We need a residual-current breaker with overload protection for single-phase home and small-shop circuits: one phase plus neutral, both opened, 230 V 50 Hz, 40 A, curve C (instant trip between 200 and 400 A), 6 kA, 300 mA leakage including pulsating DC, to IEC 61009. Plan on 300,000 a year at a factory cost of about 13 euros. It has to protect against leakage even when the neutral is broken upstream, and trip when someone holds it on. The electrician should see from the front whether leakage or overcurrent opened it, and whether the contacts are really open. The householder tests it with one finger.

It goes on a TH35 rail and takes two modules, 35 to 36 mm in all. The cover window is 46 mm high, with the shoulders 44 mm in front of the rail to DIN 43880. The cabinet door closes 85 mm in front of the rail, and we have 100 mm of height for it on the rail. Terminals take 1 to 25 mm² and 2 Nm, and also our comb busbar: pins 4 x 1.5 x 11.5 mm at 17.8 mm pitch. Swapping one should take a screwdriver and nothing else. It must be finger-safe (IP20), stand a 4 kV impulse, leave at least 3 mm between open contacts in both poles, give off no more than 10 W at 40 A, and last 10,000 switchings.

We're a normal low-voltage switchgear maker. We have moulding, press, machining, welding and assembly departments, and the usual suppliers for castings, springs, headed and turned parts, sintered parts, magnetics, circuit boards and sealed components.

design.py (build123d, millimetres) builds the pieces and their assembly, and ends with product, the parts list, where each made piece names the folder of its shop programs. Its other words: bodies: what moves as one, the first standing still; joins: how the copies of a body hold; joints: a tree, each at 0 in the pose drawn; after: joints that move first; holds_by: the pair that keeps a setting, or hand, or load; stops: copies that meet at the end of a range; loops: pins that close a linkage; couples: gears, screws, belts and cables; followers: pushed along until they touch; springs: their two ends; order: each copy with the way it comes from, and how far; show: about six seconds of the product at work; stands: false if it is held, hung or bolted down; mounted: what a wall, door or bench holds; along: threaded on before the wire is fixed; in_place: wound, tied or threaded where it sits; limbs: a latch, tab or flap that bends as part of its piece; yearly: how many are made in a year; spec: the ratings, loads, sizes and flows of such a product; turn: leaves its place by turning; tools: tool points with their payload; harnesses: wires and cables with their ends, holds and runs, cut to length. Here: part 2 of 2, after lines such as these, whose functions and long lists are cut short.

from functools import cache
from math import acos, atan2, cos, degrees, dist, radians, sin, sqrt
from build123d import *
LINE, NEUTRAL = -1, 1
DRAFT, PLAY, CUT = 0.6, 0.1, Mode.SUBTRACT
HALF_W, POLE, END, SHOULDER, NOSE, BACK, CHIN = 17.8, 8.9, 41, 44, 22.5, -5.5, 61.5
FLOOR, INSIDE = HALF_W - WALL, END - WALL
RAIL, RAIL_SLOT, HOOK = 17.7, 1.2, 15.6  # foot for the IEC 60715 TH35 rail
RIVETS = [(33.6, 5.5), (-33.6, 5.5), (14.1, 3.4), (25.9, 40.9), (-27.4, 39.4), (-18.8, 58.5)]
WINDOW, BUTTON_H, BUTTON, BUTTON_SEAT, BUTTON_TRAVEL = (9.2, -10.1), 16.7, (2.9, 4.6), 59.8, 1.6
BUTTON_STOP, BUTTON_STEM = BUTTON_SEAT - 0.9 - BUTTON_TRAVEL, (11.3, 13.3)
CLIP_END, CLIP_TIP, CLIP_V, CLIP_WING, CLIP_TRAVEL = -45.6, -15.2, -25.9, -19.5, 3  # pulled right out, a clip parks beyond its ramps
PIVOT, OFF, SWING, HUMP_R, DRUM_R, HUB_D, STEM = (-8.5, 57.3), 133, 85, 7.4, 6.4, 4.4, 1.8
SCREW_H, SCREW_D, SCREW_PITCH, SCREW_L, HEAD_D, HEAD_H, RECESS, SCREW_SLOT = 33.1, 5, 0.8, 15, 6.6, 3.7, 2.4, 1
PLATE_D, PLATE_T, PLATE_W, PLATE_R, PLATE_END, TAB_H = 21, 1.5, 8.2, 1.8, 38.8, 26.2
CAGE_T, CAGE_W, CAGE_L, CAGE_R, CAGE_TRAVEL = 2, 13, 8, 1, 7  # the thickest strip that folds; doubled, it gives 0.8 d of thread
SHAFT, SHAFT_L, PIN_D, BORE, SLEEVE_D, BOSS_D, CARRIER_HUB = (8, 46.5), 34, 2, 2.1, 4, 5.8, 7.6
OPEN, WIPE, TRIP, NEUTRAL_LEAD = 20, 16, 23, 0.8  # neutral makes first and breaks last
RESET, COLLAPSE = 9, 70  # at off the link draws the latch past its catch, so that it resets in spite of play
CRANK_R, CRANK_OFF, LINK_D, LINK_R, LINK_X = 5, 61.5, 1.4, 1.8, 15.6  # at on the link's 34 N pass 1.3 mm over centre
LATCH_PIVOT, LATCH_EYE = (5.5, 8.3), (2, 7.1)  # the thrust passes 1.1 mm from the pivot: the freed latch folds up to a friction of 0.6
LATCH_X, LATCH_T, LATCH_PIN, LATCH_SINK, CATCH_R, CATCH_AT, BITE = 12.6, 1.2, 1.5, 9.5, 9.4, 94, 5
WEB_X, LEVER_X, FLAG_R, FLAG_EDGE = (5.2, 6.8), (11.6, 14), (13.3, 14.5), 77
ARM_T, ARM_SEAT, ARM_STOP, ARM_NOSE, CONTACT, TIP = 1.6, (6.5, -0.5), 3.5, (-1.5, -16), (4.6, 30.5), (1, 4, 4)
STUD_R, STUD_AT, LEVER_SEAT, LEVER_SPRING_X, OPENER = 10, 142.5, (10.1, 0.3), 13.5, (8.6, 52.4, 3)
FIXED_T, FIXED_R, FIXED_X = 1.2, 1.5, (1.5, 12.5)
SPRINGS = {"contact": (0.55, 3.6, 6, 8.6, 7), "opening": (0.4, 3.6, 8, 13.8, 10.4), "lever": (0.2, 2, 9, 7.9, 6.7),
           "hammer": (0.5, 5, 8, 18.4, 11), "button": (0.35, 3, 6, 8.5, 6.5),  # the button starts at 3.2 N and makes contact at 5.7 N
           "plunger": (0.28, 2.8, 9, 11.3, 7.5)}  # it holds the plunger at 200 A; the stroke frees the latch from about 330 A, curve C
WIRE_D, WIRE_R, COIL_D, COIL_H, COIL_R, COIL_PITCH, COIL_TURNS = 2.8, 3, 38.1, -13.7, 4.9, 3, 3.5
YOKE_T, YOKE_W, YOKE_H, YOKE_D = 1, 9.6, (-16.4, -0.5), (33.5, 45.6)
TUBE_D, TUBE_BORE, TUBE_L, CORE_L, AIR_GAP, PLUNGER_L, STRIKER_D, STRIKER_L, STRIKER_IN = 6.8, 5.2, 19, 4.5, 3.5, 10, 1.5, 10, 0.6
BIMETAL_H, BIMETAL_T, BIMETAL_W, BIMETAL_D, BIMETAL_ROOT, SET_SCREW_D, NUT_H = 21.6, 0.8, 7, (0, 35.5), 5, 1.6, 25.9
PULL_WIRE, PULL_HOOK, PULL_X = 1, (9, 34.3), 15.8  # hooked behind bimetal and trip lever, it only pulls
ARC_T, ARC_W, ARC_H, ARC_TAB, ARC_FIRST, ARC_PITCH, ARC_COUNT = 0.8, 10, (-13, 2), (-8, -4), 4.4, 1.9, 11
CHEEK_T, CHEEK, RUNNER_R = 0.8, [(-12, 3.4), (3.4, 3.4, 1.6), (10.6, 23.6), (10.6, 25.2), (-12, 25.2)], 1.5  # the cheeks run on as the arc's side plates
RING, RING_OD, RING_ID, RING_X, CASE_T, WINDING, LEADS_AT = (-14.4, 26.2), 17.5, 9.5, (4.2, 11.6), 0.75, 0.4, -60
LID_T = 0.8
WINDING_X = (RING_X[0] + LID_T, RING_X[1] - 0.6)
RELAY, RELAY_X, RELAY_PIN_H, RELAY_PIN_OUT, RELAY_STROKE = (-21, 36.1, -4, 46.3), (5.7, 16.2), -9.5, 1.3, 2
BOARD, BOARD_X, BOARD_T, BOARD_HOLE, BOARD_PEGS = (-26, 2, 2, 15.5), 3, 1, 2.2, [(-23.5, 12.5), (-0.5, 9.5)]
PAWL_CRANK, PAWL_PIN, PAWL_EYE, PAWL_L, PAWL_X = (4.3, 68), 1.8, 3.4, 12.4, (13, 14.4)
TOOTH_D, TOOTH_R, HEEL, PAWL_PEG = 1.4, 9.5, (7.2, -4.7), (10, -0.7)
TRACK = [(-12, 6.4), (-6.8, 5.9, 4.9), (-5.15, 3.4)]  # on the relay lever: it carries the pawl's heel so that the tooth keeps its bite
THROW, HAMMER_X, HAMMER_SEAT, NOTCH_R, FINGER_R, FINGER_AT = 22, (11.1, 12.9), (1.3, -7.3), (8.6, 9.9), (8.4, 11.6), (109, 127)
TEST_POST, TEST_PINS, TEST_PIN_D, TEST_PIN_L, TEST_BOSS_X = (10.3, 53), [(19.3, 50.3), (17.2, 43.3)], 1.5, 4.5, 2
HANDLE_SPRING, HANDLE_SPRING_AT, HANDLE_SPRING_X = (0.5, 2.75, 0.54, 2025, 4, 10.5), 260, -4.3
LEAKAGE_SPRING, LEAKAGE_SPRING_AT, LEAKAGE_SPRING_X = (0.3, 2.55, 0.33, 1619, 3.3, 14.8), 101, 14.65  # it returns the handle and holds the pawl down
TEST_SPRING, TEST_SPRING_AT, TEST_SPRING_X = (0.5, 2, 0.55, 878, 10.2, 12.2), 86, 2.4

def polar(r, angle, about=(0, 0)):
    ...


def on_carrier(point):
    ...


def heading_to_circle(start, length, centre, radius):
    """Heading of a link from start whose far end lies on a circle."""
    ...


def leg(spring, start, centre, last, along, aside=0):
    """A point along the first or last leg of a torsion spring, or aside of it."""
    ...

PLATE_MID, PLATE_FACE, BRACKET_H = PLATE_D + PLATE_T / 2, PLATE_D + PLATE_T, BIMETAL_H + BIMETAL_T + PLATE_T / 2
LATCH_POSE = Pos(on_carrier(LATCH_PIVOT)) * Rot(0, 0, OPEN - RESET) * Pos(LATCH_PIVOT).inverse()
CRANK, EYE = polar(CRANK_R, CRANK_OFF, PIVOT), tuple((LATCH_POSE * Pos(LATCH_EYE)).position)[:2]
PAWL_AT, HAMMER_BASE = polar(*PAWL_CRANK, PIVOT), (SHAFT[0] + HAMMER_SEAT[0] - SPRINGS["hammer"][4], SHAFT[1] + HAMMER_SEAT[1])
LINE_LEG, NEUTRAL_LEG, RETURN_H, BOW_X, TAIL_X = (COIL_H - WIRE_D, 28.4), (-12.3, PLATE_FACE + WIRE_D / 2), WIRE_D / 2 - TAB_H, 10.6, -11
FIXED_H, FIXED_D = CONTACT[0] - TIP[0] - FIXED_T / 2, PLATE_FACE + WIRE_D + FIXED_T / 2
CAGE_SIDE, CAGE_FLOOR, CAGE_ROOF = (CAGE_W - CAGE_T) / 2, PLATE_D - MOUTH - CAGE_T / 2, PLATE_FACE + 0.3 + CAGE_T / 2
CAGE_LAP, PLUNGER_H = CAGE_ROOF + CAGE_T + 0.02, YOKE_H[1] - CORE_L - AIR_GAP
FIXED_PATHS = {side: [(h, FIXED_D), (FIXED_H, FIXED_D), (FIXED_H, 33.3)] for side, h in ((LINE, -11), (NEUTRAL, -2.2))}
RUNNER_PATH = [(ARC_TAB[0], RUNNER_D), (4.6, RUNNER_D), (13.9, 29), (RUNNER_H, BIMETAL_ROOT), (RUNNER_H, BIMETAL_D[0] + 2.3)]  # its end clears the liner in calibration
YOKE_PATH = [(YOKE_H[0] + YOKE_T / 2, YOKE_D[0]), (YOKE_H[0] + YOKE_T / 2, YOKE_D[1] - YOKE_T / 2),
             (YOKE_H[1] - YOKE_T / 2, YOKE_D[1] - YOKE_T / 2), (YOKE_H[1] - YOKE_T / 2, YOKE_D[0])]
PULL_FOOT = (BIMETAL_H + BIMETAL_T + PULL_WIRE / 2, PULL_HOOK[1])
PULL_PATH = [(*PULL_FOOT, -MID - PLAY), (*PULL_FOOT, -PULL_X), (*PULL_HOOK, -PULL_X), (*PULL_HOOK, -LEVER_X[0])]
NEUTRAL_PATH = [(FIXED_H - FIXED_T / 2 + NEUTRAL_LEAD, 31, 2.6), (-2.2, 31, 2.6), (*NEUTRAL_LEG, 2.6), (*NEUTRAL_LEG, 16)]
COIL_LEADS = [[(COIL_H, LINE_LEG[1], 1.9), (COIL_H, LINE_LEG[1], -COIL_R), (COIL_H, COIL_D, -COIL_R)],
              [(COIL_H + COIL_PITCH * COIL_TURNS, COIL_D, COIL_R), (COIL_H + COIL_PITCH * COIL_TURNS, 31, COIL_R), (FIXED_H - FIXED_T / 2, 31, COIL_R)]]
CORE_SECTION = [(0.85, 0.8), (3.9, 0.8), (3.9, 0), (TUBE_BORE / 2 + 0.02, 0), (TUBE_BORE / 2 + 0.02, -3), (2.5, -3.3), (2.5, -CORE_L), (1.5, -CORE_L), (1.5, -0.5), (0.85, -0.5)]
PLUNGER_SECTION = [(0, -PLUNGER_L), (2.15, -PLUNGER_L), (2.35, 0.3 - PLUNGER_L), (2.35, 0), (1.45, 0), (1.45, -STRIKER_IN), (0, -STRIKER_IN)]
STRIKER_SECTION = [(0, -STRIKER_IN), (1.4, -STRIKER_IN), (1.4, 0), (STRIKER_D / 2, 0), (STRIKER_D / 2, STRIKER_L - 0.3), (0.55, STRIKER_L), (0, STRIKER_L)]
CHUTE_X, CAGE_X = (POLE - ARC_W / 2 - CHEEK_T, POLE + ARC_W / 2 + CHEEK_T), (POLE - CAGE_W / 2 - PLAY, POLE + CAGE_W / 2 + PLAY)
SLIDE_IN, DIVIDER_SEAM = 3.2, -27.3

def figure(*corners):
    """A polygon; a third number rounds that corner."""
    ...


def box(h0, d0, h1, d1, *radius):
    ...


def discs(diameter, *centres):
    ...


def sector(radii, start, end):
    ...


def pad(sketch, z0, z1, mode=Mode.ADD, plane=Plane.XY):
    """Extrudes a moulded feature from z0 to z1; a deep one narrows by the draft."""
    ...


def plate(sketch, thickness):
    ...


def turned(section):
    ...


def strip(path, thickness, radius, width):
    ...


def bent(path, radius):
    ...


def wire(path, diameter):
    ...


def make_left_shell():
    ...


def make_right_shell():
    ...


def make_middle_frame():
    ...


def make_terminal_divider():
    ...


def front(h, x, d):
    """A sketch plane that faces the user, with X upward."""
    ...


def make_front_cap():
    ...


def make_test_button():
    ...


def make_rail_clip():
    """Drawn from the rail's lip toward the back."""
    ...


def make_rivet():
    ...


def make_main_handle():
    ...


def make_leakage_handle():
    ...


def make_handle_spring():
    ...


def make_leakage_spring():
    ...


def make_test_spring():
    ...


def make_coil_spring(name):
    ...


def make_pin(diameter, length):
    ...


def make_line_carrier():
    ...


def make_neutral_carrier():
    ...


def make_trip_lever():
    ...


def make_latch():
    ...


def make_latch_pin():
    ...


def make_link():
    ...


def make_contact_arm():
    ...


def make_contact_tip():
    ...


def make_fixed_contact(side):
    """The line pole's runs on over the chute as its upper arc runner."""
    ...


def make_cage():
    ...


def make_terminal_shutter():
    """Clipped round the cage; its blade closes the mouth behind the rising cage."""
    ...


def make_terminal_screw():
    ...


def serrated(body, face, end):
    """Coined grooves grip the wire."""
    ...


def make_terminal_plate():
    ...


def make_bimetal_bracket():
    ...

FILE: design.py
def strap_outline():
    half, over, edge = PLATE_W / 2, RING_X[1] + 0.3 - POLE, FLOOR - 0.2 - POLE
    return figure((-PLATE_END, -half, 0.8), (-23.5, -half, 0.8), (-23.5, over, 0.8), (-10.5, over, 0.8), (-10.5, edge, 0.8), (-27.6, edge, 0.8), (-27.6, half), (-PLATE_END, half, 0.8))


def make_neutral_strap():
    return serrated(plate(strap_outline(), PLATE_T), Plane.XY.offset(PLATE_T), -1)


# ---------------------------------------------------------------- overcurrent releases and arc chute
def bimetal_outline():
    return box(BIMETAL_D[0], -BIMETAL_W / 2, BIMETAL_D[1], BIMETAL_W / 2, 0.5)


def make_bimetal():
    return plate(bimetal_outline(), BIMETAL_T)


def make_pull_link():
    return wire(bent(PULL_PATH, LINK_R), PULL_WIRE)


def make_set_screw():
    with BuildPart() as part:
        add(Pos(0, 0, -6) * make_pin(2.5, 6))
        with BuildSketch():
            RegularPolygon(0.75, 6)
        extrude(amount=-2, mode=CUT)
    return part.part


def make_nut():
    return plate(figure(*[polar(2.88, 60 * k) for k in range(6)]) - discs(2.5), 2)


def make_yoke():
    with BuildPart() as part:
        add(strip(YOKE_PATH, YOKE_T, YOKE_T, YOKE_W))
        extrude(Plane.YZ * discs(TUBE_D + PLAY, (COIL_D, 0)), -TUBE_L, mode=CUT)
    return part.part


def make_coil():
    with BuildLine() as line:
        add([bent(lead, WIRE_R) for lead in COIL_LEADS])
        add(Plane((COIL_H, COIL_D, 0), x_dir=(0, 0, -1), z_dir=(1, 0, 0)) * Edge.make_helix(COIL_PITCH, COIL_PITCH * COIL_TURNS, COIL_R))
    return wire(line.wire(), WIRE_D)


def make_coil_tube():
    r, bore, flange = TUBE_D / 2, TUBE_BORE / 2, YOKE_H[0] - YOKE_H[1]
    return turned([(0, -TUBE_L), (r, -TUBE_L), (r, flange - 1), (r + 1, flange - 1), (r + 1, flange), (r, flange), (r - 0.15, 0),
                   (bore, 0), (bore, -3), (bore - 0.14, 1 - TUBE_L), (0, 1 - TUBE_L)])


def make_pole_core():
    return turned(CORE_SECTION)


def make_plunger():
    return turned(PLUNGER_SECTION)


def make_striker():
    """The spring keeps its head in the plunger's face."""
    return turned(STRIKER_SECTION)


def arc_plate_outline():
    w = ARC_W / 2
    half = [(ARC_H[0], w, 0.5), (ARC_TAB[0], w), (ARC_TAB[0], w + CHEEK_T), (ARC_TAB[1], w + CHEEK_T), (ARC_TAB[1], w), (ARC_H[1], w, 0.5), (ARC_H[1], 3, 0.5), (-5, 0.6, 0.5)]
    return figure(*half, *[(c[0], -c[1], *c[2:]) for c in reversed(half)])


def make_arc_plate():
    return plate(arc_plate_outline(), ARC_T)


def cheek_outline():
    with BuildSketch() as sketch:
        add(figure(*CHEEK))
        with Locations((sum(ARC_TAB) / 2, ARC_FIRST + ARC_T / 2 + ARC_PITCH * (ARC_COUNT - 1) / 2)), GridLocations(0, ARC_PITCH, 1, ARC_COUNT):
            Rectangle(ARC_TAB[1] - ARC_TAB[0] - 0.2, ARC_T - 0.02, mode=CUT)
    return sketch.sketch


def make_chute_cheek():
    return plate(cheek_outline(), CHEEK_T)


def make_arc_runner():
    return strip(RUNNER_PATH, ARC_T, RUNNER_R, CHUTE_X[1] - CHUTE_X[0])


# ---------------------------------------------------------------- leakage unit
def ring(inset, *radius):
    wall = CASE_T + PLAY / 2 + inset
    r0, r1, z0, z1 = RING_ID / 2 + wall, RING_OD / 2 - wall, WINDING_X[0] + inset, WINDING_X[1] - inset
    return turned([(r0, z0, *radius), (r1, z0, *radius), (r1, z1, *radius), (r0, z1, *radius)])


def make_ring_core():
    return ring(WINDING)


def make_secondary_winding():
    with BuildPart() as part:
        add(ring(0, WINDING))
        add(make_ring_core(), mode=CUT)
        pad(Rot(0, 0, LEADS_AT - 6) * box(RING_OD / 2 - 2, -0.3, RING_OD, 0.3), 6.8, 9.2, CUT)  # gap between its two ends
    return part.part


def trough(grow):
    return discs(RING_OD - 2 * CASE_T + grow) - discs(RING_ID + 2 * CASE_T - grow)


def make_ring_case():
    """Insulates the winding from the primaries, and its web parts line from neutral."""
    with BuildPart() as part:
        pad(discs(RING_OD) - (discs(RING_ID) - Rot(0, 0, 45) * box(-6, -0.45, 6, 0.45)), RING_X[1], RING_X[0])
        pad(trough(0.14), RING_X[0], WINDING_X[1], CUT)
        pad(Rot(0, 0, LEADS_AT) * box(RING_OD / 2 - 2, -0.8, RING_OD, 0.8), RING_X[0], WINDING_X[1] - 1, CUT)  # for the leads
    return part.part


def lid_outline():
    return trough(0.06)


def make_ring_lid():
    return plate(lid_outline(), LID_T)


def make_line_primary():
    (h, d), r = LINE_LEG, (LINE_LEG[0] - RETURN_H) / 2
    with BuildLine() as line:
        Line((h, d, TAIL_X), (h, d, BOW_X))
        ThreePointArc((h, d, BOW_X), (h - r, d, BOW_X + r), (RETURN_H, d, BOW_X))
        Line((RETURN_H, d, BOW_X), (RETURN_H, d, TAIL_X))
    return wire(line.wire(), WIRE_D)


def make_neutral_primary():
    return wire(bent(NEUTRAL_PATH, WIRE_R), WIRE_D)


def hammer_peg():
    return Pos(HAMMER_SEAT) * figure((0, -1.3), (0, 1.3), (-1.5, 0.7), (-1.5, -0.7))


def make_trip_hammer():
    """Drawn fired. The pawl bears in its notch; its finger reaches through the middle wall to the trip lever."""
    fired, (u, v) = Rot(0, 0, THROW), HAMMER_SEAT
    rim = discs(2 * NOTCH_R[1]) & figure((0, 0), polar(12, 62), (0.8, 11), (0.65, 8))
    seat, hub = box(u, v - 2.5, u + 1.5, v + 2.5), POLE + ARM_T / 2 + 2 * PLAY
    tail = figure((-1.5, 0), (u, v + 3), (u, v), (u + 1.5, v), (u + 1.5, 0))
    with BuildPart() as part:
        pad(fired * (sector((0, NOTCH_R[0]), 62, 140) + sector((0, FINGER_R[1]), 124, 140) + rim) + tail + seat + discs(BOSS_D), *HAMMER_X)
        pad(fired * sector((0, FINGER_R[1]), FINGER_AT[0], 140) + discs(BOSS_D), HAMMER_X[0], hub)
        pad(fired * sector(FINGER_R, FINGER_AT[0], 140), hub, hub - 2)
        pad(fired * sector(FINGER_R, *FINGER_AT), hub - 2, 0.4 - LEVER_X[0])
        pad(discs(SLEEVE_D - 0.2), HAMMER_X[1], PAWL_X[1])
        pad(seat, HAMMER_X[1], FLOOR - 0.5)
        pad(hammer_peg(), PAWL_X[0] - 0.6, PAWL_X[1] + 0.6)
        for z in (hub, PAWL_X[1]):
            pad(discs(BORE), HAMMER_X[1], z, CUT)
    return part.part


def make_relay_lever():
    """The relay's pin tips it, and its track lifts the pawl. The fired hammer presses its spur, and so resets the relay."""
    u, v, spur = RELAY_PIN_H - SHAFT[0], RELAY[3] + RELAY_PIN_OUT - SHAFT[1], HAMMER_SEAT[0] + 1.5
    shoe, hub = box(u - 1.3, v, u + 1.3, v + 1.6), discs(SLEEVE_D + 2.2)
    beam = figure((0, -1), (-6, v), (u, v), (u, v + 1.6), (-13.5, 3.4), *TRACK, (0, 2.5))
    with BuildPart() as part:
        pad(beam + hub + figure((0, 0), (spur, -3), (spur, -6), (spur + 1.4, -6, 0.6), (spur + 2.2, -2, 1), (2, 1.5)), PAWL_X[1], PAWL_X[0])
        pad(shoe, PAWL_X[0] - 0.5, PAWL_X[1] + 0.5)
        pad(hub, PAWL_X[1], FLOOR - 0.4)
        pad(discs(SLEEVE_D + 0.15), PAWL_X[0], FLOOR - 0.4, CUT)
    return part.part


def make_handle_pawl():
    """Drawn about its eye, with the tooth along X."""
    tooth, eye, (u, v) = discs(TOOTH_D, (PAWL_L, 0)), discs(PAWL_EYE), HEEL
    blade = figure((0, -1.6), (3, -2.2), (u - 0.5, v + 0.3), (u + 0.6, v - 0.4), (PAWL_L + 0.4, -0.5), (PAWL_L, 0.65), (8, 0), (2.2, 0), (0, 1.6))
    with BuildPart() as part:
        pad(blade + tooth + eye + discs(1.6, HEEL), PAWL_X[0], PAWL_X[1])
        pad(tooth + eye, PAWL_X[0], HAMMER_X[0] + 0.3)
        pad(discs(1.4, PAWL_PEG), PAWL_X[1], FLOOR - PLAY)  # for the spring's long leg
        pad(discs(PAWL_PIN + PLAY), PAWL_X[1], HAMMER_X[0] + 0.3, CUT)
    return part.part


def make_board():
    return plate(box(*BOARD) - discs(BOARD_HOLE, *BOARD_PEGS), BOARD_T)


def make_relay():
    with BuildPart() as part:
        extrude(Pos(0, 0, RELAY_X[0]) * box(*RELAY, 0.8), RELAY_X[1] - RELAY_X[0])
        extrude(front(RELAY_PIN_H, sum(PAWL_X) / 2, RELAY[3]) * discs(1.7), RELAY_PIN_OUT - 6, mode=CUT)
    return part.part


# ---------------------------------------------------------------- assembly
SIDE_VIEW = Plane((0, 0, -CLIP_END), x_dir=(0, 0, 1), z_dir=(1, 0, 0)).location
UPWARD, FORWARD, FLIPPED = Rot(0, 90, 0), Rot(-90, 0, 0), Rot(0, 180, 0)
TERMINALS = [(end * SCREW_H, side * POLE) for side in (LINE, NEUTRAL) for end in (1, -1)]
LEVER_MID, PAWL_MID, FIXED_MID = -sum(LEVER_X) / 2, sum(PAWL_X) / 2, sum(FIXED_X) / 2


def at(h=0, d=0, x=0, turn=0):
    return SIDE_VIEW * Location((h, d, x), (0, 0, turn))


def spot(h, d, x=0):
    return [x, -d, h - CLIP_END]


if __name__ == "__main__":
    rivet, clip, cage, screw, tab_plate = make_rivet(), make_rail_clip(), make_cage(), make_terminal_screw(), make_terminal_plate()
    arm, tip, arc_plate, cheek = make_contact_arm(), make_contact_tip(), make_arc_plate(), make_chute_cheek()
    shutter, test_pin = make_terminal_shutter(), make_pin(TEST_PIN_D, TEST_PIN_L)
    springs = {name: make_coil_spring(name) for name in SPRINGS}
    assembly = Compound(children=[
        at() * make_middle_frame(),  # Middle frame
        at() * make_terminal_divider(),  # Terminal divider
        at() * make_left_shell(),  # Left shell
        at() * make_right_shell(),  # Right shell
        at() * make_front_cap(),  # Front cap
        *[at(*place) * rivet for place in RIVETS],  # Rivet
        *[at(0, -RAIL_SLOT, x) * Rot(90, 0, 0) * clip for x in (-POLE, POLE)],  # Rail clip
        at(*PIVOT, 0, OFF) * make_main_handle(),  # Main handle
        at(*PIVOT, 0, OFF) * make_leakage_handle(),  # Leakage handle
        at(*PIVOT, -12) * make_pin(PIN_D, 24),  # Handle pin
        at(*PIVOT, HANDLE_SPRING_X, HANDLE_SPRING_AT) * make_handle_spring(),  # Handle spring
        at(*PIVOT, LEAKAGE_SPRING_X, LEAKAGE_SPRING_AT) * make_leakage_spring(),  # Leakage spring
        at(BUTTON_H, BUTTON_SEAT, POLE) * FORWARD * make_test_button(),  # Test button
        at(*TEST_POST, TEST_SPRING_X, TEST_SPRING_AT) * make_test_spring(),  # Test spring
        *[at(*place) * test_pin for place in TEST_PINS],  # Test contact
        at(BUTTON_H, BUTTON_STOP, POLE) * FORWARD * springs["button"],  # Button spring
        *[at(h, 0, x) * UPWARD * cage for h, x in TERMINALS],  # Cage
        *[at(h, 0, x) * Rot(0, 90 if h > 0 else -90, 0) * shutter for h, x in TERMINALS],  # Terminal shutter
        *[at(h, PLATE_FACE, x) * FORWARD * screw for h, x in TERMINALS],  # Terminal screw
        *[at(x=-POLE) * tab_plate, at(x=POLE) * FLIPPED * tab_plate],  # Terminal plate
        at(x=-POLE) * make_bimetal_bracket(),  # Bimetal bracket
        at(0, PLATE_FACE, POLE) * Rot(90, 0, 0) * make_neutral_strap(),  # Neutral terminal plate
        at(*SHAFT, -SHAFT_L / 2) * make_pin(PIN_D, SHAFT_L),  # Carrier shaft
        at(*SHAFT, 0, OPEN) * make_line_carrier(),  # Line carrier
        at(*SHAFT, 0, OPEN) * make_neutral_carrier(),  # Neutral carrier
        at(*SHAFT, 0, OPEN) * make_trip_lever(),  # Trip lever
        at(x=-LATCH_X - LATCH_T) * LATCH_POSE * make_latch(),  # Latch
        at(*on_carrier(LATCH_PIVOT), -LATCH_X - LATCH_T - PLAY) * make_latch_pin(),  # Latch pin
        at() * make_link(),  # Link
        *[at(*SHAFT, x - ARM_T / 2, OPEN) * arm for x in (-POLE, POLE)],  # Contact arm
        *[at(*on_carrier(ARM_SEAT), x, OPEN) * FORWARD * springs["contact"] for x in (-POLE, POLE)],  # Contact spring
        at(*OPENER[:2], -OPENER[2]) * UPWARD * springs["opening"],  # Opening spring
        at(*on_carrier(LEVER_SEAT), -LEVER_SPRING_X, OPEN) * FORWARD * springs["lever"],  # Lever spring
        at(x=-FIXED_MID) * make_fixed_contact(LINE),  # Line contact
        at(NEUTRAL_LEAD, 0, FIXED_MID) * make_fixed_contact(NEUTRAL),  # Neutral contact
        *[at(CONTACT[0] - TIP[0] + lead, CONTACT[1], x) * UPWARD * tip for lead, x in ((0, -POLE), (NEUTRAL_LEAD, POLE))],  # Contact tip
        at(BIMETAL_H, 0, -POLE) * Plane.YZ.location * make_bimetal(),  # Bimetal
        at() * make_pull_link(),  # Pull link
        at(BRACKET_H + PLATE_T / 2 + 6, SET_SCREW_D, -POLE) * UPWARD * make_set_screw(),  # Calibration screw, thread lock
        at(NUT_H, SET_SCREW_D, -POLE) * UPWARD * make_nut(),  # Calibration nut
        at(x=-POLE) * make_yoke(),  # Yoke
        at(x=-POLE) * make_coil(),  # Trip coil
        at(YOKE_H[1], COIL_D, -POLE) * UPWARD * make_coil_tube(),  # Coil tube
        at(YOKE_H[1], COIL_D, -POLE) * UPWARD * make_pole_core(),  # Pole core
        at(PLUNGER_H, COIL_D, -POLE) * UPWARD * make_plunger(),  # Plunger
        at(PLUNGER_H, COIL_D, -POLE) * UPWARD * make_striker(),  # Striker
        at(PLUNGER_H, COIL_D, -POLE) * UPWARD * springs["plunger"],  # Plunger spring
        *[at(0, ARC_FIRST + k * ARC_PITCH, -POLE) * FORWARD * arc_plate for k in range(ARC_COUNT)],  # Arc plate
        *[at(x=x) * cheek for x in (-CHUTE_X[0] - CHEEK_T, -CHUTE_X[1])],  # Chute cheek
        at(x=-POLE) * make_arc_runner(),  # Arc runner
        at(*RING) * make_ring_core(),  # Ring core
        at(*RING) * make_secondary_winding(),  # Secondary winding
        at(*RING) * make_ring_case(),  # Ring case
        at(*RING, RING_X[0]) * make_ring_lid(),  # Ring lid
        at() * make_line_primary(),  # Line primary
        at() * make_neutral_primary(),  # Neutral primary
        at() * make_relay(),  # Release relay
        at(RELAY_PIN_H, RELAY[3] + RELAY_PIN_OUT - 6, PAWL_MID) * FORWARD * make_pin(1.6, 6),  # Relay pin
        at(*SHAFT) * make_relay_lever(),  # Relay lever
        at(*SHAFT) * make_trip_hammer(),  # Trip hammer
        at(*HAMMER_BASE, PAWL_MID) * UPWARD * springs["hammer"],  # Hammer spring
        at(*PAWL_AT, 0, heading_to_circle(PAWL_AT, PAWL_L, SHAFT, TOOTH_R)) * make_handle_pawl(),  # Handle pawl
        at(x=BOARD_X) * make_board(),  # Board
    ])

ACROSS, LEFT, UP, DOWN, OUT, IN = [1, 0, 0], [-1, 0, 0], [0, 0, 1], [0, 0, -1], [0, -1, 0], [0, 1, 0]
GREY, ORANGE = "#e2e0e8 plastic", "#f5855c plastic"
MADE = {("PA6 V0", GREY): ["Middle frame", "Terminal divider", "Left shell", "Right shell", "Front cap", "Coil tube", "Ring case", "Terminal shutter"],
        ("PA6 V0", ORANGE): ["Main handle", "Leakage handle", "Test button"],
        ("acetal (POM)", GREY): ["Rail clip"],
        ("PBT-GF30 V0", "#0b7a45 plastic"): ["Line carrier", "Neutral carrier"],
        ("PBT-GF30 V0", "#c8281e plastic"): ["Trip lever", "Relay lever", "Handle pawl"], ("PA6-GF30 V0", "black plastic"): ["Trip hammer"],
        ("brass C260", "brass"): ["Rivet", "Striker", "Test contact"],
        ("steel DC01", "zinc steel"): ["Cage", "Yoke"], ("steel DC01", "nickel"): ["Arc plate"], ("steel DC01", "blackened steel"): ["Latch"],
        ("stainless steel 430", "stainless steel"): ["Arc runner"],
        ("bolt steel 23MnB4", "zinc steel"): ["Terminal screw"], ("cold-heading steel C10C", "zinc steel"): ["Latch pin", "Pole core", "Plunger"],
        ("copper ETP", "copper"): ["Line contact", "Neutral contact", "Trip coil", "Line primary", "Neutral primary"],  # the last three are enamelled wire
        ("copper ETP", "silver"): ["Contact arm"], ("copper ETP", "tin"): ["Terminal plate", "Bimetal bracket", "Neutral terminal plate"],
        ("copper winding", "copper"): ["Secondary winding"],
        ("stainless steel 304", "stainless steel"): ["Link", "Pull link"],  # hard drawn
        ("spring steel", "steel"): ["Handle spring", "Leakage spring", "Contact spring", "Opening spring", "Lever spring", "Plunger spring", "Hammer spring", "Button spring"],
        ("phosphor bronze", "bronze"): ["Test spring"], ("silver contact AgSnO2", "silver"): ["Contact tip"],
        ("bimetal strip steel", "steel"): ["Bimetal"], ("vulcanised fibre", "#9a3b2c plastic"): ["Chute cheek", "Ring lid"],
        ("nanocrystalline iron ribbon", "steel"): ["Ring core"], ("FR4", "green plastic"): ["Board"]}
BRAID = "6.5 mm2 PTFE flex orange"
RELAY_NAME = "polarised release relay for RCDs, 3000 ohm, trips at 0.6 V (120 uVA), pin 2 mm 1.8 N"
BOUGHT = {"Handle pin": "ISO2338 2x24", "Carrier shaft": f"ISO2338 {PIN_D}x{SHAFT_L}",
          "Calibration screw, thread lock": "ISO4026 M2.5x6", "Calibration nut": "ISO4032 M2.5"}
PIECES = {name: {"folder": name.lower().replace(" ", "_"), "material": material, "finish": finish} for (material, finish), names in MADE.items() for name in names}
PIECES["Terminal screw"]["threads"] = [{"male": True, "d": SCREW_D, "pitch": SCREW_PITCH, "from": [0, 0, 0], "to": [0, 0, SCREW_L - 1.5]}]
PIECES["Cage"]["threads"] = [{"male": False, "d": SCREW_D, "pitch": SCREW_PITCH, "from": [0, CAGE_ROOF - CAGE_T / 2, 0], "to": [0, CAGE_LAP + CAGE_T / 2, 0]}]
PIECES["Rivet"]["set"] = PIECES["Latch pin"]["set"] = True
FOUR, ARC_PLATES = (1, 2, 3, 4), [f"Arc plate-{k + 1}" for k in range(ARC_COUNT)]
CLAMPED = ["Bimetal bracket-1", "Terminal plate-1", "Terminal plate-2", "Neutral terminal plate-1"]
CLIP_ARMS = [(1, -1, "Left shell-1"), (1, 1, "Middle frame-1"), (2, -1, "Middle frame-1"), (2, 1, "Right shell-1")]
ON, ALONG_ARM = {"reset": -SWING, "switch": -SWING}, [0, -cos(radians(OPEN)), -sin(radians(OPEN))]
LATCHED = {**ON, "latch": RESET}
CLOSING = [{"move": {"reset": -7, "switch": -7, "latch": RESET}, "seconds": 0.2, "steady": True}, {"move": LATCHED, "seconds": 1.3, "steady": True}]


def hinge(name, on, moves, centre, x, **more):
    return {"name": name, "type": "hinge", "on": on, "moves": moves, "at": spot(*centre, x), "axis": ACROSS, **more}


def slide(name, place, axis, travel, **more):
    return {"name": name, "type": "slide", "on": "frame", "moves": name, "at": spot(*place), "axis": axis, "range": [0, travel], **more}


def stop(joint, value, *between):
    return {"joint": joint, "at": value, "between": between}


def put(way, *copies, travel=40):
    return [{"put": [copy], "from": way, "travel": travel} for copy in copies]


def group(name, first, *steps):
    return {"group": name, "steps": [{"put": [first]}, *steps]}


def carrier_spring(copy, body, seat, kind, x):
    return {"copy": copy, "from": [body, spot(*on_carrier(seat), x)], "to": ["carrier", spot(*on_carrier((seat[0], seat[1] + SPRINGS[kind][4])), x)]}


def end(copy, by, place, heading, **more):
    return {"on": copy, "by": by, "at": spot(*place), "out": [0, -sin(radians(heading)), cos(radians(heading))], **more}


def braid_root(k, x):
    return end(f"Contact arm-{k}", "weld", (*on_carrier((3.9, -3.7)), x), OPEN - 58)


def test_lead(net, colour, after, first, way, last, **more):
    return {"name": f"Test lead {colour}", "after": after, "ends": {"a": first, "b": last},
            "runs": [["a", *way, "b"]], "wires": [[net, "a.1", "b.1", f"AWG28 PTFE {colour} 600 V", 0.5]], **more}


def test_pin_end(k, heading):
    return end(f"Test contact-{k}", "solder", (*polar(TEST_PIN_D / 2, heading, TEST_PINS[k - 1]), TEST_BOSS_X + 0.6), heading)


def leg_spring(copy, first, last, spring, start, centre, x):
    return {"copy": copy, "from": [first, spot(*leg(spring, start, centre, False, spring[4]), x)],
            "to": [last, spot(*leg(spring, start, centre, True, spring[5]), x + spring[2] * spring[3] / 360)]}


product = {
    "name": "1P+N two-module RCBO, C40, 300 mA",
    "yearly": 300000,
    "pieces": {**PIECES, **{name: {"bought": size} for name, size in BOUGHT.items()},
               "Release relay": {"bought": RELAY_NAME, "finish": "blue plastic", "material": "PBT-GF30", "grams": 5},
               "Relay pin": {"bought": RELAY_NAME, "finish": "white plastic", "material": "acetal (POM)", "grams": 0.1}},
    "bodies": {"frame": ["Middle frame-1"], "main handle": ["Main handle-1"], "leakage handle": ["Leakage handle-1"], "link": ["Link-1"],
               "carrier": ["Line carrier-1", "Neutral carrier-1", "Latch pin-1", "Contact spring-1", "Contact spring-2", "Lever spring-1"],
               "latch": ["Latch-1"], "trip lever": ["Trip lever-1"], "line arm": ["Contact arm-1"], "neutral arm": ["Contact arm-2"],
               "plunger": ["Plunger-1"], "striker": ["Striker-1"], "pull link": ["Pull link-1"],
               "relay lever": ["Relay lever-1"], "pawl": ["Handle pawl-1"], "hammer": ["Trip hammer-1"], "relay": ["Relay pin-1"], "test": ["Test button-1", "Button spring-1"],
               **{f"clip {k}": [f"Rail clip-{k}"] for k in (1, 2)},
               **{f"cage {k}": [f"Cage-{k}", f"Terminal shutter-{k}"] for k in FOUR}, **{f"screw {k}": [f"Terminal screw-{k}"] for k in FOUR}},
    "joins": [*[[f"Rivet-{k + 1}", f"{side} shell-1", "stake"] for k in range(len(RIVETS)) for side in ("Left", "Right")],
              *[[arc, f"Chute cheek-{k}", "press"] for arc in ARC_PLATES for k in (1, 2)],
              ["Latch pin-1", "Line carrier-1", "stake"], ["Neutral carrier-1", "Line carrier-1", "press"],  # on flats
              *[[f"Terminal shutter-{k}", f"Cage-{k}", "press"] for k in FOUR], *[[f"Test contact-{k}", "Middle frame-1", "press"] for k in (1, 2)],
              ["Pole core-1", "Coil tube-1", "press"],  # a push fit for handling: the housing holds it
              ["Secondary winding-1", "Ring core-1", "glue"],  # wound on and varnished
              ["Secondary winding-1", "Ring case-1", "glue"], ["Ring lid-1", "Secondary winding-1", "glue"],  # the varnish seals the case
              # resistance welds
              ["Bimetal-1", "Bimetal bracket-1", "weld"], ["Arc runner-1", "Bimetal-1", "weld"], ["Trip coil-1", "Line contact-1", "weld"],
              ["Line primary-1", "Trip coil-1", "weld"], ["Line primary-1", "Terminal plate-1", "weld"],
              ["Neutral primary-1", "Neutral contact-1", "weld"], ["Neutral primary-1", "Neutral terminal plate-1", "weld"],
              # silver brazes, by resistance heating
              ["Contact tip-1", "Line contact-1", "solder"], ["Contact tip-2", "Neutral contact-1", "solder"]],

    "joints": [hinge("reset", "frame", "leakage handle", PIVOT, 5, range=[-SWING, 0]),
               # its tab lifts the leakage handle with it, and the latch settles on its catch in the first 6 degrees
               hinge("switch", "frame", "main handle", PIVOT, -POLE, range=[-SWING, 0], after={"reset": -SWING, "latch": 0}),
               hinge("link", "main handle", "link", CRANK, -12),
               hinge("carrier", "frame", "carrier", SHAFT, 0),
               hinge("latch", "carrier", "latch", on_carrier(LATCH_PIVOT), -LATCH_X, range=[0, COLLAPSE], after={**ON, "relay": RELAY_STROKE}),  # any of the three releases frees it
               hinge("trip", "carrier", "trip lever", SHAFT, LEVER_MID, range=[0, TRIP]),
               hinge("line wipe", "carrier", "line arm", SHAFT, -POLE, range=[0, WIPE]),
               hinge("neutral wipe", "carrier", "neutral arm", SHAFT, POLE, range=[0, WIPE]),
               hinge("relay lever", "frame", "relay lever", SHAFT, PAWL_X[1] + 1, range=[-7.5, 0]),
               hinge("pawl", "leakage handle", "pawl", PAWL_AT, PAWL_MID, range=[-1, 123]),
               hinge("hammer", "frame", "hammer", SHAFT, HAMMER_X[1], range=[-THROW - 2, 0]),
               # the releases can move at any time but reach the trip lever only at on; the relay has its own magnet and spring
               slide("relay", (RELAY_PIN_H, RELAY[3], PAWL_MID), OUT, RELAY_STROKE, after=LATCHED, holds_by="load"),
               slide("plunger", (PLUNGER_H, COIL_D, -POLE), UP, AIR_GAP, after=LATCHED),
               slide("striker", (PLUNGER_H, COIL_D, -POLE), UP, AIR_GAP),
               slide("pull link", (*PULL_FOOT, -PULL_X), UP, 2.7),
               slide("test", (BUTTON_H, BUTTON_SEAT, POLE), IN, BUTTON_TRAVEL),
               *[slide(f"clip {k}", (CLIP_V, -2, x), DOWN, CLIP_TRAVEL) for k, x in ((1, -POLE), (2, POLE))],
               *[slide(f"cage {k}", (h, PLATE_D, x), OUT, CAGE_TRAVEL) for k, (h, x) in zip(FOUR, TERMINALS)],
               *[hinge(f"screw {k}", "frame", f"screw {k}", (h, 39), x, axis=IN, range=[0, 360 * CAGE_TRAVEL / SCREW_PITCH]) for k, (h, x) in zip(FOUR, TERMINALS)]],
    "loops": [{"between": ["link", "latch"], "at": spot(*EYE, -LATCH_X - LATCH_T / 2), "axis": ACROSS}],
    "couples": [{"follows": f"cage {k}", "drive": f"screw {k}", "ratio": SCREW_PITCH / 360, "between": [f"Cage-{k}", f"Terminal screw-{k}"]} for k in FOUR],
    "followers": [{"joint": "relay lever", "between": ["Relay lever-1", "Relay pin-1"], "toward": 1},
                  {"joint": "pawl", "between": ["Handle pawl-1", "Relay lever-1"], "toward": -1},
                  {"joint": "hammer", "between": ["Trip hammer-1", "Handle pawl-1", "Relay lever-1"], "toward": 1},
                  {"joint": "striker", "between": ["Striker-1", "Plunger-1"], "toward": -1},
                  {"joint": "pull link", "between": ["Pull link-1", "bimetal"], "toward": -1},  # no spring: its weight or the trip lever returns it
                  {"joint": "trip", "between": ["Trip lever-1", "Trip hammer-1", "Striker-1", "Pull link-1", "Latch-1"], "toward": -1},
                  {"joint": "line wipe", "between": ["Contact arm-1", "Contact tip-1", "Trip lever-1"], "toward": -1},
                  {"joint": "neutral wipe", "between": ["Contact arm-2", "Contact tip-2"], "toward": -1},
                  *[{"joint": f"clip {k} arm {side}", "between": [f"clip {k} arm {side}", wall], "toward": side} for k, side, wall in CLIP_ARMS]],
    "limbs": [{"name": f"clip {k} arm {side}", "of": f"Rail clip-{k}", "box": [[-37, min(2.45 * side, 7 * side), -1], [-24, max(2.45 * side, 7 * side), 4]],
               "at": spot(-37, -2.2, (2 * k - 3) * POLE + 3.3 * side), "axis": IN, "range": sorted([0, -9 * side])} for k, side, _ in CLIP_ARMS]
             + [{"name": "bimetal", "of": "Bimetal-1", "box": [[BIMETAL_ROOT + 0.5, -4, -1], [36, 4, 2]], "at": spot(BIMETAL_H + BIMETAL_T / 2, BIMETAL_ROOT + 0.5, -POLE),
                 "axis": LEFT, "range": [0, 5], "after": LATCHED, "holds_by": "load"}],
    "stops": [stop("switch", 0, "Main handle-1", "Middle frame-1"), stop("switch", -SWING, "Main handle-1", "Front cap-1"),
              stop("reset", 0, "Leakage handle-1", "Middle frame-1"), stop("reset", -SWING, "Leakage handle-1", "Front cap-1"),
              stop("trip", 0, "Trip lever-1", "Line carrier-1"),
              stop("plunger", 0, "Plunger-1", "Coil tube-1"), stop("plunger", AIR_GAP, "Plunger-1", "Pole core-1"),
              stop("test", 0, "Test button-1", "Front cap-1"), stop("test", BUTTON_TRAVEL, "Test button-1", "Middle frame-1"),
              *[stop(f"clip {k}", value, f"Rail clip-{k}", "Middle frame-1") for k in (1, 2) for value in (0, CLIP_TRAVEL)],
              *[stop(f"cage {k}", 0, f"Cage-{k}", "Left shell-1" if k < 3 else "Right shell-1") for k in FOUR],
              *[stop(f"cage {k}", CAGE_TRAVEL, f"Cage-{k}", copy) for k, copy in zip(FOUR, CLAMPED)]],
    "springs": [carrier_spring("Contact spring-1", "line arm", ARM_SEAT, "contact", -POLE),
                carrier_spring("Contact spring-2", "neutral arm", ARM_SEAT, "contact", POLE),
                carrier_spring("Lever spring-1", "trip lever", LEVER_SEAT, "lever", -LEVER_SPRING_X),
                {"copy": "Hammer spring-1", "from": ["frame", spot(*HAMMER_BASE, PAWL_MID)], "to": ["hammer", spot(SHAFT[0] + HAMMER_SEAT[0], HAMMER_BASE[1], PAWL_MID)]},
                {"copy": "Button spring-1", "from": ["frame", spot(BUTTON_H, BUTTON_STOP, POLE)], "to": ["test", spot(BUTTON_H, BUTTON_STOP + SPRINGS["button"][4], POLE)]},
                {"copy": "Opening spring-1", "from": ["carrier", spot(*OPENER[:2], -OPENER[2])], "to": ["frame", spot(OPENER[0] + SPRINGS["opening"][4], OPENER[1], -OPENER[2])]},
                {"copy": "Plunger spring-1", "from": ["plunger", spot(PLUNGER_H, COIL_D, -POLE)], "to": ["frame", spot(PLUNGER_H + SPRINGS["plunger"][4], COIL_D, -POLE)]},  # through the striker's head
                leg_spring("Handle spring-1", "main handle", "frame", HANDLE_SPRING, HANDLE_SPRING_AT, PIVOT, HANDLE_SPRING_X),
                leg_spring("Leakage spring-1", "leakage handle", "pawl", LEAKAGE_SPRING, LEAKAGE_SPRING_AT, PIVOT, LEAKAGE_SPRING_X),
                # rib and lifter bear part-way along the legs; the first leg meets its pin after 1.2 mm of the button's travel
                leg_spring("Test spring-1", "test", "carrier", TEST_SPRING, TEST_SPRING_AT, TEST_POST, TEST_SPRING_X)],
    "harnesses": [
        {"name": "Line braid", "after": "@line arm",  # both braids are welded on the bench, before any plastic is near
         "ends": {"arm": braid_root(1, -POLE), "bimetal": end("bimetal", "weld", (BIMETAL_H - 2, 22, -POLE), 90)},
         "runs": [["arm", 23, spot(18.5, 35, -POLE), "bimetal"]], "wires": [["L", "arm.1", "bimetal.1", BRAID, 40]]},
        {"name": "Neutral braid", "after": "@neutral arm",
         "ends": {"arm": braid_root(2, POLE), "plate": end("Terminal plate-2", "weld", (TAB_H - 1.7, 26, POLE), 115)},
         "runs": [["arm", 21, "plate"]], "wires": [["N", "arm.1", "plate.1", BRAID, 40]]},
        {"name": "Secondary leads", "after": "Board-1",
         "ends": {"ring": end("Secondary winding-1", "lead", (*polar(RING_OD / 2 - CASE_T, LEADS_AT, RING), sum(WINDING_X) / 2), LEADS_AT, row=ACROSS, pitch=1.5), "board": {"board": "Board-1", "ref": "J1"}},
         "runs": [["ring", 11, "board"]], "wires": [[f"S{k}", f"ring.{k}", f"board.{k}", "AWG30 PTFE yellow", 0.01] for k in (1, 2)]},
        {"name": "Relay leads", "after": "Release relay-1",
         "ends": {"relay": end("Release relay-1", "solder", (-7.8, RELAY[1], 13.6), -90, row=UP, pitch=1.5), "board": {"board": "Board-1", "ref": "J2"}},
         "runs": [["relay", 29, spot(-7.5, 25, 13.8), spot(-5.5, 16, 13), "board"]], "wires": [[f"S{k}", f"relay.{k}", f"board.{k}", "AWG30 PTFE white", 0.01] for k in (1, 2)]},
        # both taps lie on the load side of the contacts: line after the ring, neutral before it
        test_lead("TEST_L", "brown", "Line primary-1", end("Line primary-1", "solder", (RETURN_H, LINE_LEG[1] - WIRE_D / 2, 2.6), -90),
                  [28, spot(-25, 18, 4), spot(-25.5, 11, 8.5)], {"board": "Board-1", "ref": "J3", "after": "Board-1"}),
        test_lead("TEST_SW", "black", "Board-1", test_pin_end(1, -75),
                  [18, spot(20, 42, 1.6), "rib", 55, spot(2, 36, 5), spot(-3, 31, 12), spot(-7, 27, 12.6), spot(-2.7, 12, 11)], {"board": "Board-1", "ref": "J4"},
                  holds={"rib": {"by": "glue", "on": "Middle frame-1", "at": spot(12, 36.8, 4), "along": DOWN}}),
        test_lead("TEST_N", "blue", "Test contact-2", test_pin_end(2, -130), [16, spot(8, 38.5, 2)],
                  end("Neutral contact-1", "solder", (FIXED_H + NEUTRAL_LEAD, FIXED_PATHS[NEUTRAL][-1][1], 2.4), 80))],
    "order": [group("line arm", "Contact arm-1", *put(ALONG_ARM, "Contact spring-1")),
              group("neutral arm", "Contact arm-2", *put(ALONG_ARM, "Contact spring-2")),
              *[group(f"clamp {k}", f"Cage-{k}", *put(UP if k % 2 else DOWN, f"Terminal shutter-{k}"), *put(OUT, f"Terminal screw-{k}")) for k in FOUR],
              group("thermal set", "Bimetal bracket-1", *put(DOWN, "Bimetal-1", "Arc runner-1", "@line arm"), *put(UP, "@clamp 1")),
              group("neutral inlet", "Terminal plate-2", *put(DOWN, "@neutral arm"), *put(UP, "@clamp 3")),
              group("outlets", "Terminal divider-1", *put(LEFT, "@clamp 2"), *put(ACROSS, "@clamp 4")),
              group("transformer", "Ring core-1", {"put": ["Secondary winding-1"], "in_place": "wound"}, *put(ACROSS, "Ring case-1"), *put(LEFT, "Ring lid-1")),
              group("line contact", "Line contact-1", *put(UP, "Contact tip-1")),  # brazed before it meets the enamelled coil
              group("neutral contact", "Neutral contact-1", *put(UP, "Contact tip-2")),
              # the neutral primary is welded to its plate before the ring is threaded on; the later welds lie 9 mm or more from the ring
              group("current path", "Neutral terminal plate-1", *put(OUT, "Neutral primary-1"), {"put": ["@transformer"], "along": "Neutral primary-1"},
                    *put(ACROSS, "Line primary-1"), *put(DOWN, "Terminal plate-1"), *put(UP, "Trip coil-1", "@line contact", "@neutral contact"),
                    *put(OUT, "Yoke-1"), *put(DOWN, "Coil tube-1"), *put(UP, "Plunger-1", "Striker-1", "Plunger spring-1", "Pole core-1")),
              group("chute", "Chute cheek-1", {"put": ARC_PLATES, "from": LEFT, "travel": 10}, *put(LEFT, "Chute cheek-2")),
              group("calibration", "Calibration nut-1", *put(UP, "Calibration screw, thread lock-1")),
              group("catch", "Trip lever-1", *put(ALONG_ARM, "Lever spring-1")),
              group("line mechanism", "Line carrier-1", *put(LEFT, "@thermal set", "@catch", "Latch-1", "Latch pin-1")),
              group("sprung hammer", "Trip hammer-1", *put(DOWN, "Hammer spring-1")),
              group("cap", "Front cap-1", *put(IN, "Test button-1", "Button spring-1")),
              {"put": ["Middle frame-1"]},
              {"put": ["@current path"], "path": [[0, SLIDE_IN, 0], [0, 0, -50]]},
              *put(DOWN, "@outlets"),
              *put(ACROSS, "Test contact-1", "Test contact-2", "Board-1", "Test spring-1"),  # all leads are soldered while the frame is still open
              {"put": ["Release relay-1", "Relay pin-1"], "from": ACROSS, "travel": 40},
              *put(LEFT, "Opening spring-1", "@line mechanism", "Pull link-1", "@calibration", "@chute"),
              *put(ACROSS, "Neutral carrier-1", "@neutral inlet", "Carrier shaft-1", "@sprung hammer", "Relay lever-1"),
              *put(LEFT, "Handle pin-1", "Handle spring-1", "Main handle-1", "Link-1"),
              *put(ACROSS, "Leakage handle-1", "Handle pawl-1", "Leakage spring-1"),
              {"put": ["@cap"], "turn": {"at": spot(-15, 59.4), "axis": ACROSS, "angle": 5.5}, "from": [0, -1, 1], "travel": 40},  # hooked under the lip, then swung down
              *put(LEFT, "Rail clip-1", "Left shell-1"), *put(ACROSS, "Rail clip-2", "Right shell-1"),
              {"put": [f"Rivet-{k + 1}" for k in range(len(RIVETS))], "from": LEFT, "travel": 40}],
    "show": [*CLOSING, {"move": {"test": BUTTON_TRAVEL, "latch": RESET}, "seconds": 0.9},
             {"move": {"relay": RELAY_STROKE, "latch": RESET}, "seconds": 0.2}, {"move": {"latch": COLLAPSE, "switch": -SWING}, "seconds": 0.2},
             {"move": {"switch": -45, "reset": -45, "latch": 52}, "seconds": 0.15, "steady": True},
             {"move": {"switch": -20, "reset": -20, "latch": 27, "relay": 0}, "seconds": 0.1, "steady": True},
             {"move": {"switch": 0, "reset": 0, "latch": 0}, "seconds": 0.1, "steady": True}, {"move": {"test": 0, "trip": 0}, "seconds": 1.2}, *CLOSING],
    "stands": False, "mounted": ["Middle frame-1", "Left shell-1", "Right shell-1"],
    "spec": {"volts": 230, "amps": 40, "hz": 50, "ka": 6, "bil_kv": 4, "watts_lost": 7, "ip": 20, "size": [2 * HALF_W, None, END - CLIP_END],
             "mates": [["Middle frame-1", "DIN foot"], ["Middle frame-1", "comb terminal"]],
             "loads": [{"joint": "screw 1", "newton_metres": 2}],
             "swap": {"pull": OUT, "grip": "Front cap-1", "release": "clip 1", "live": False, "tools": True}},  # both clips are pulled
}
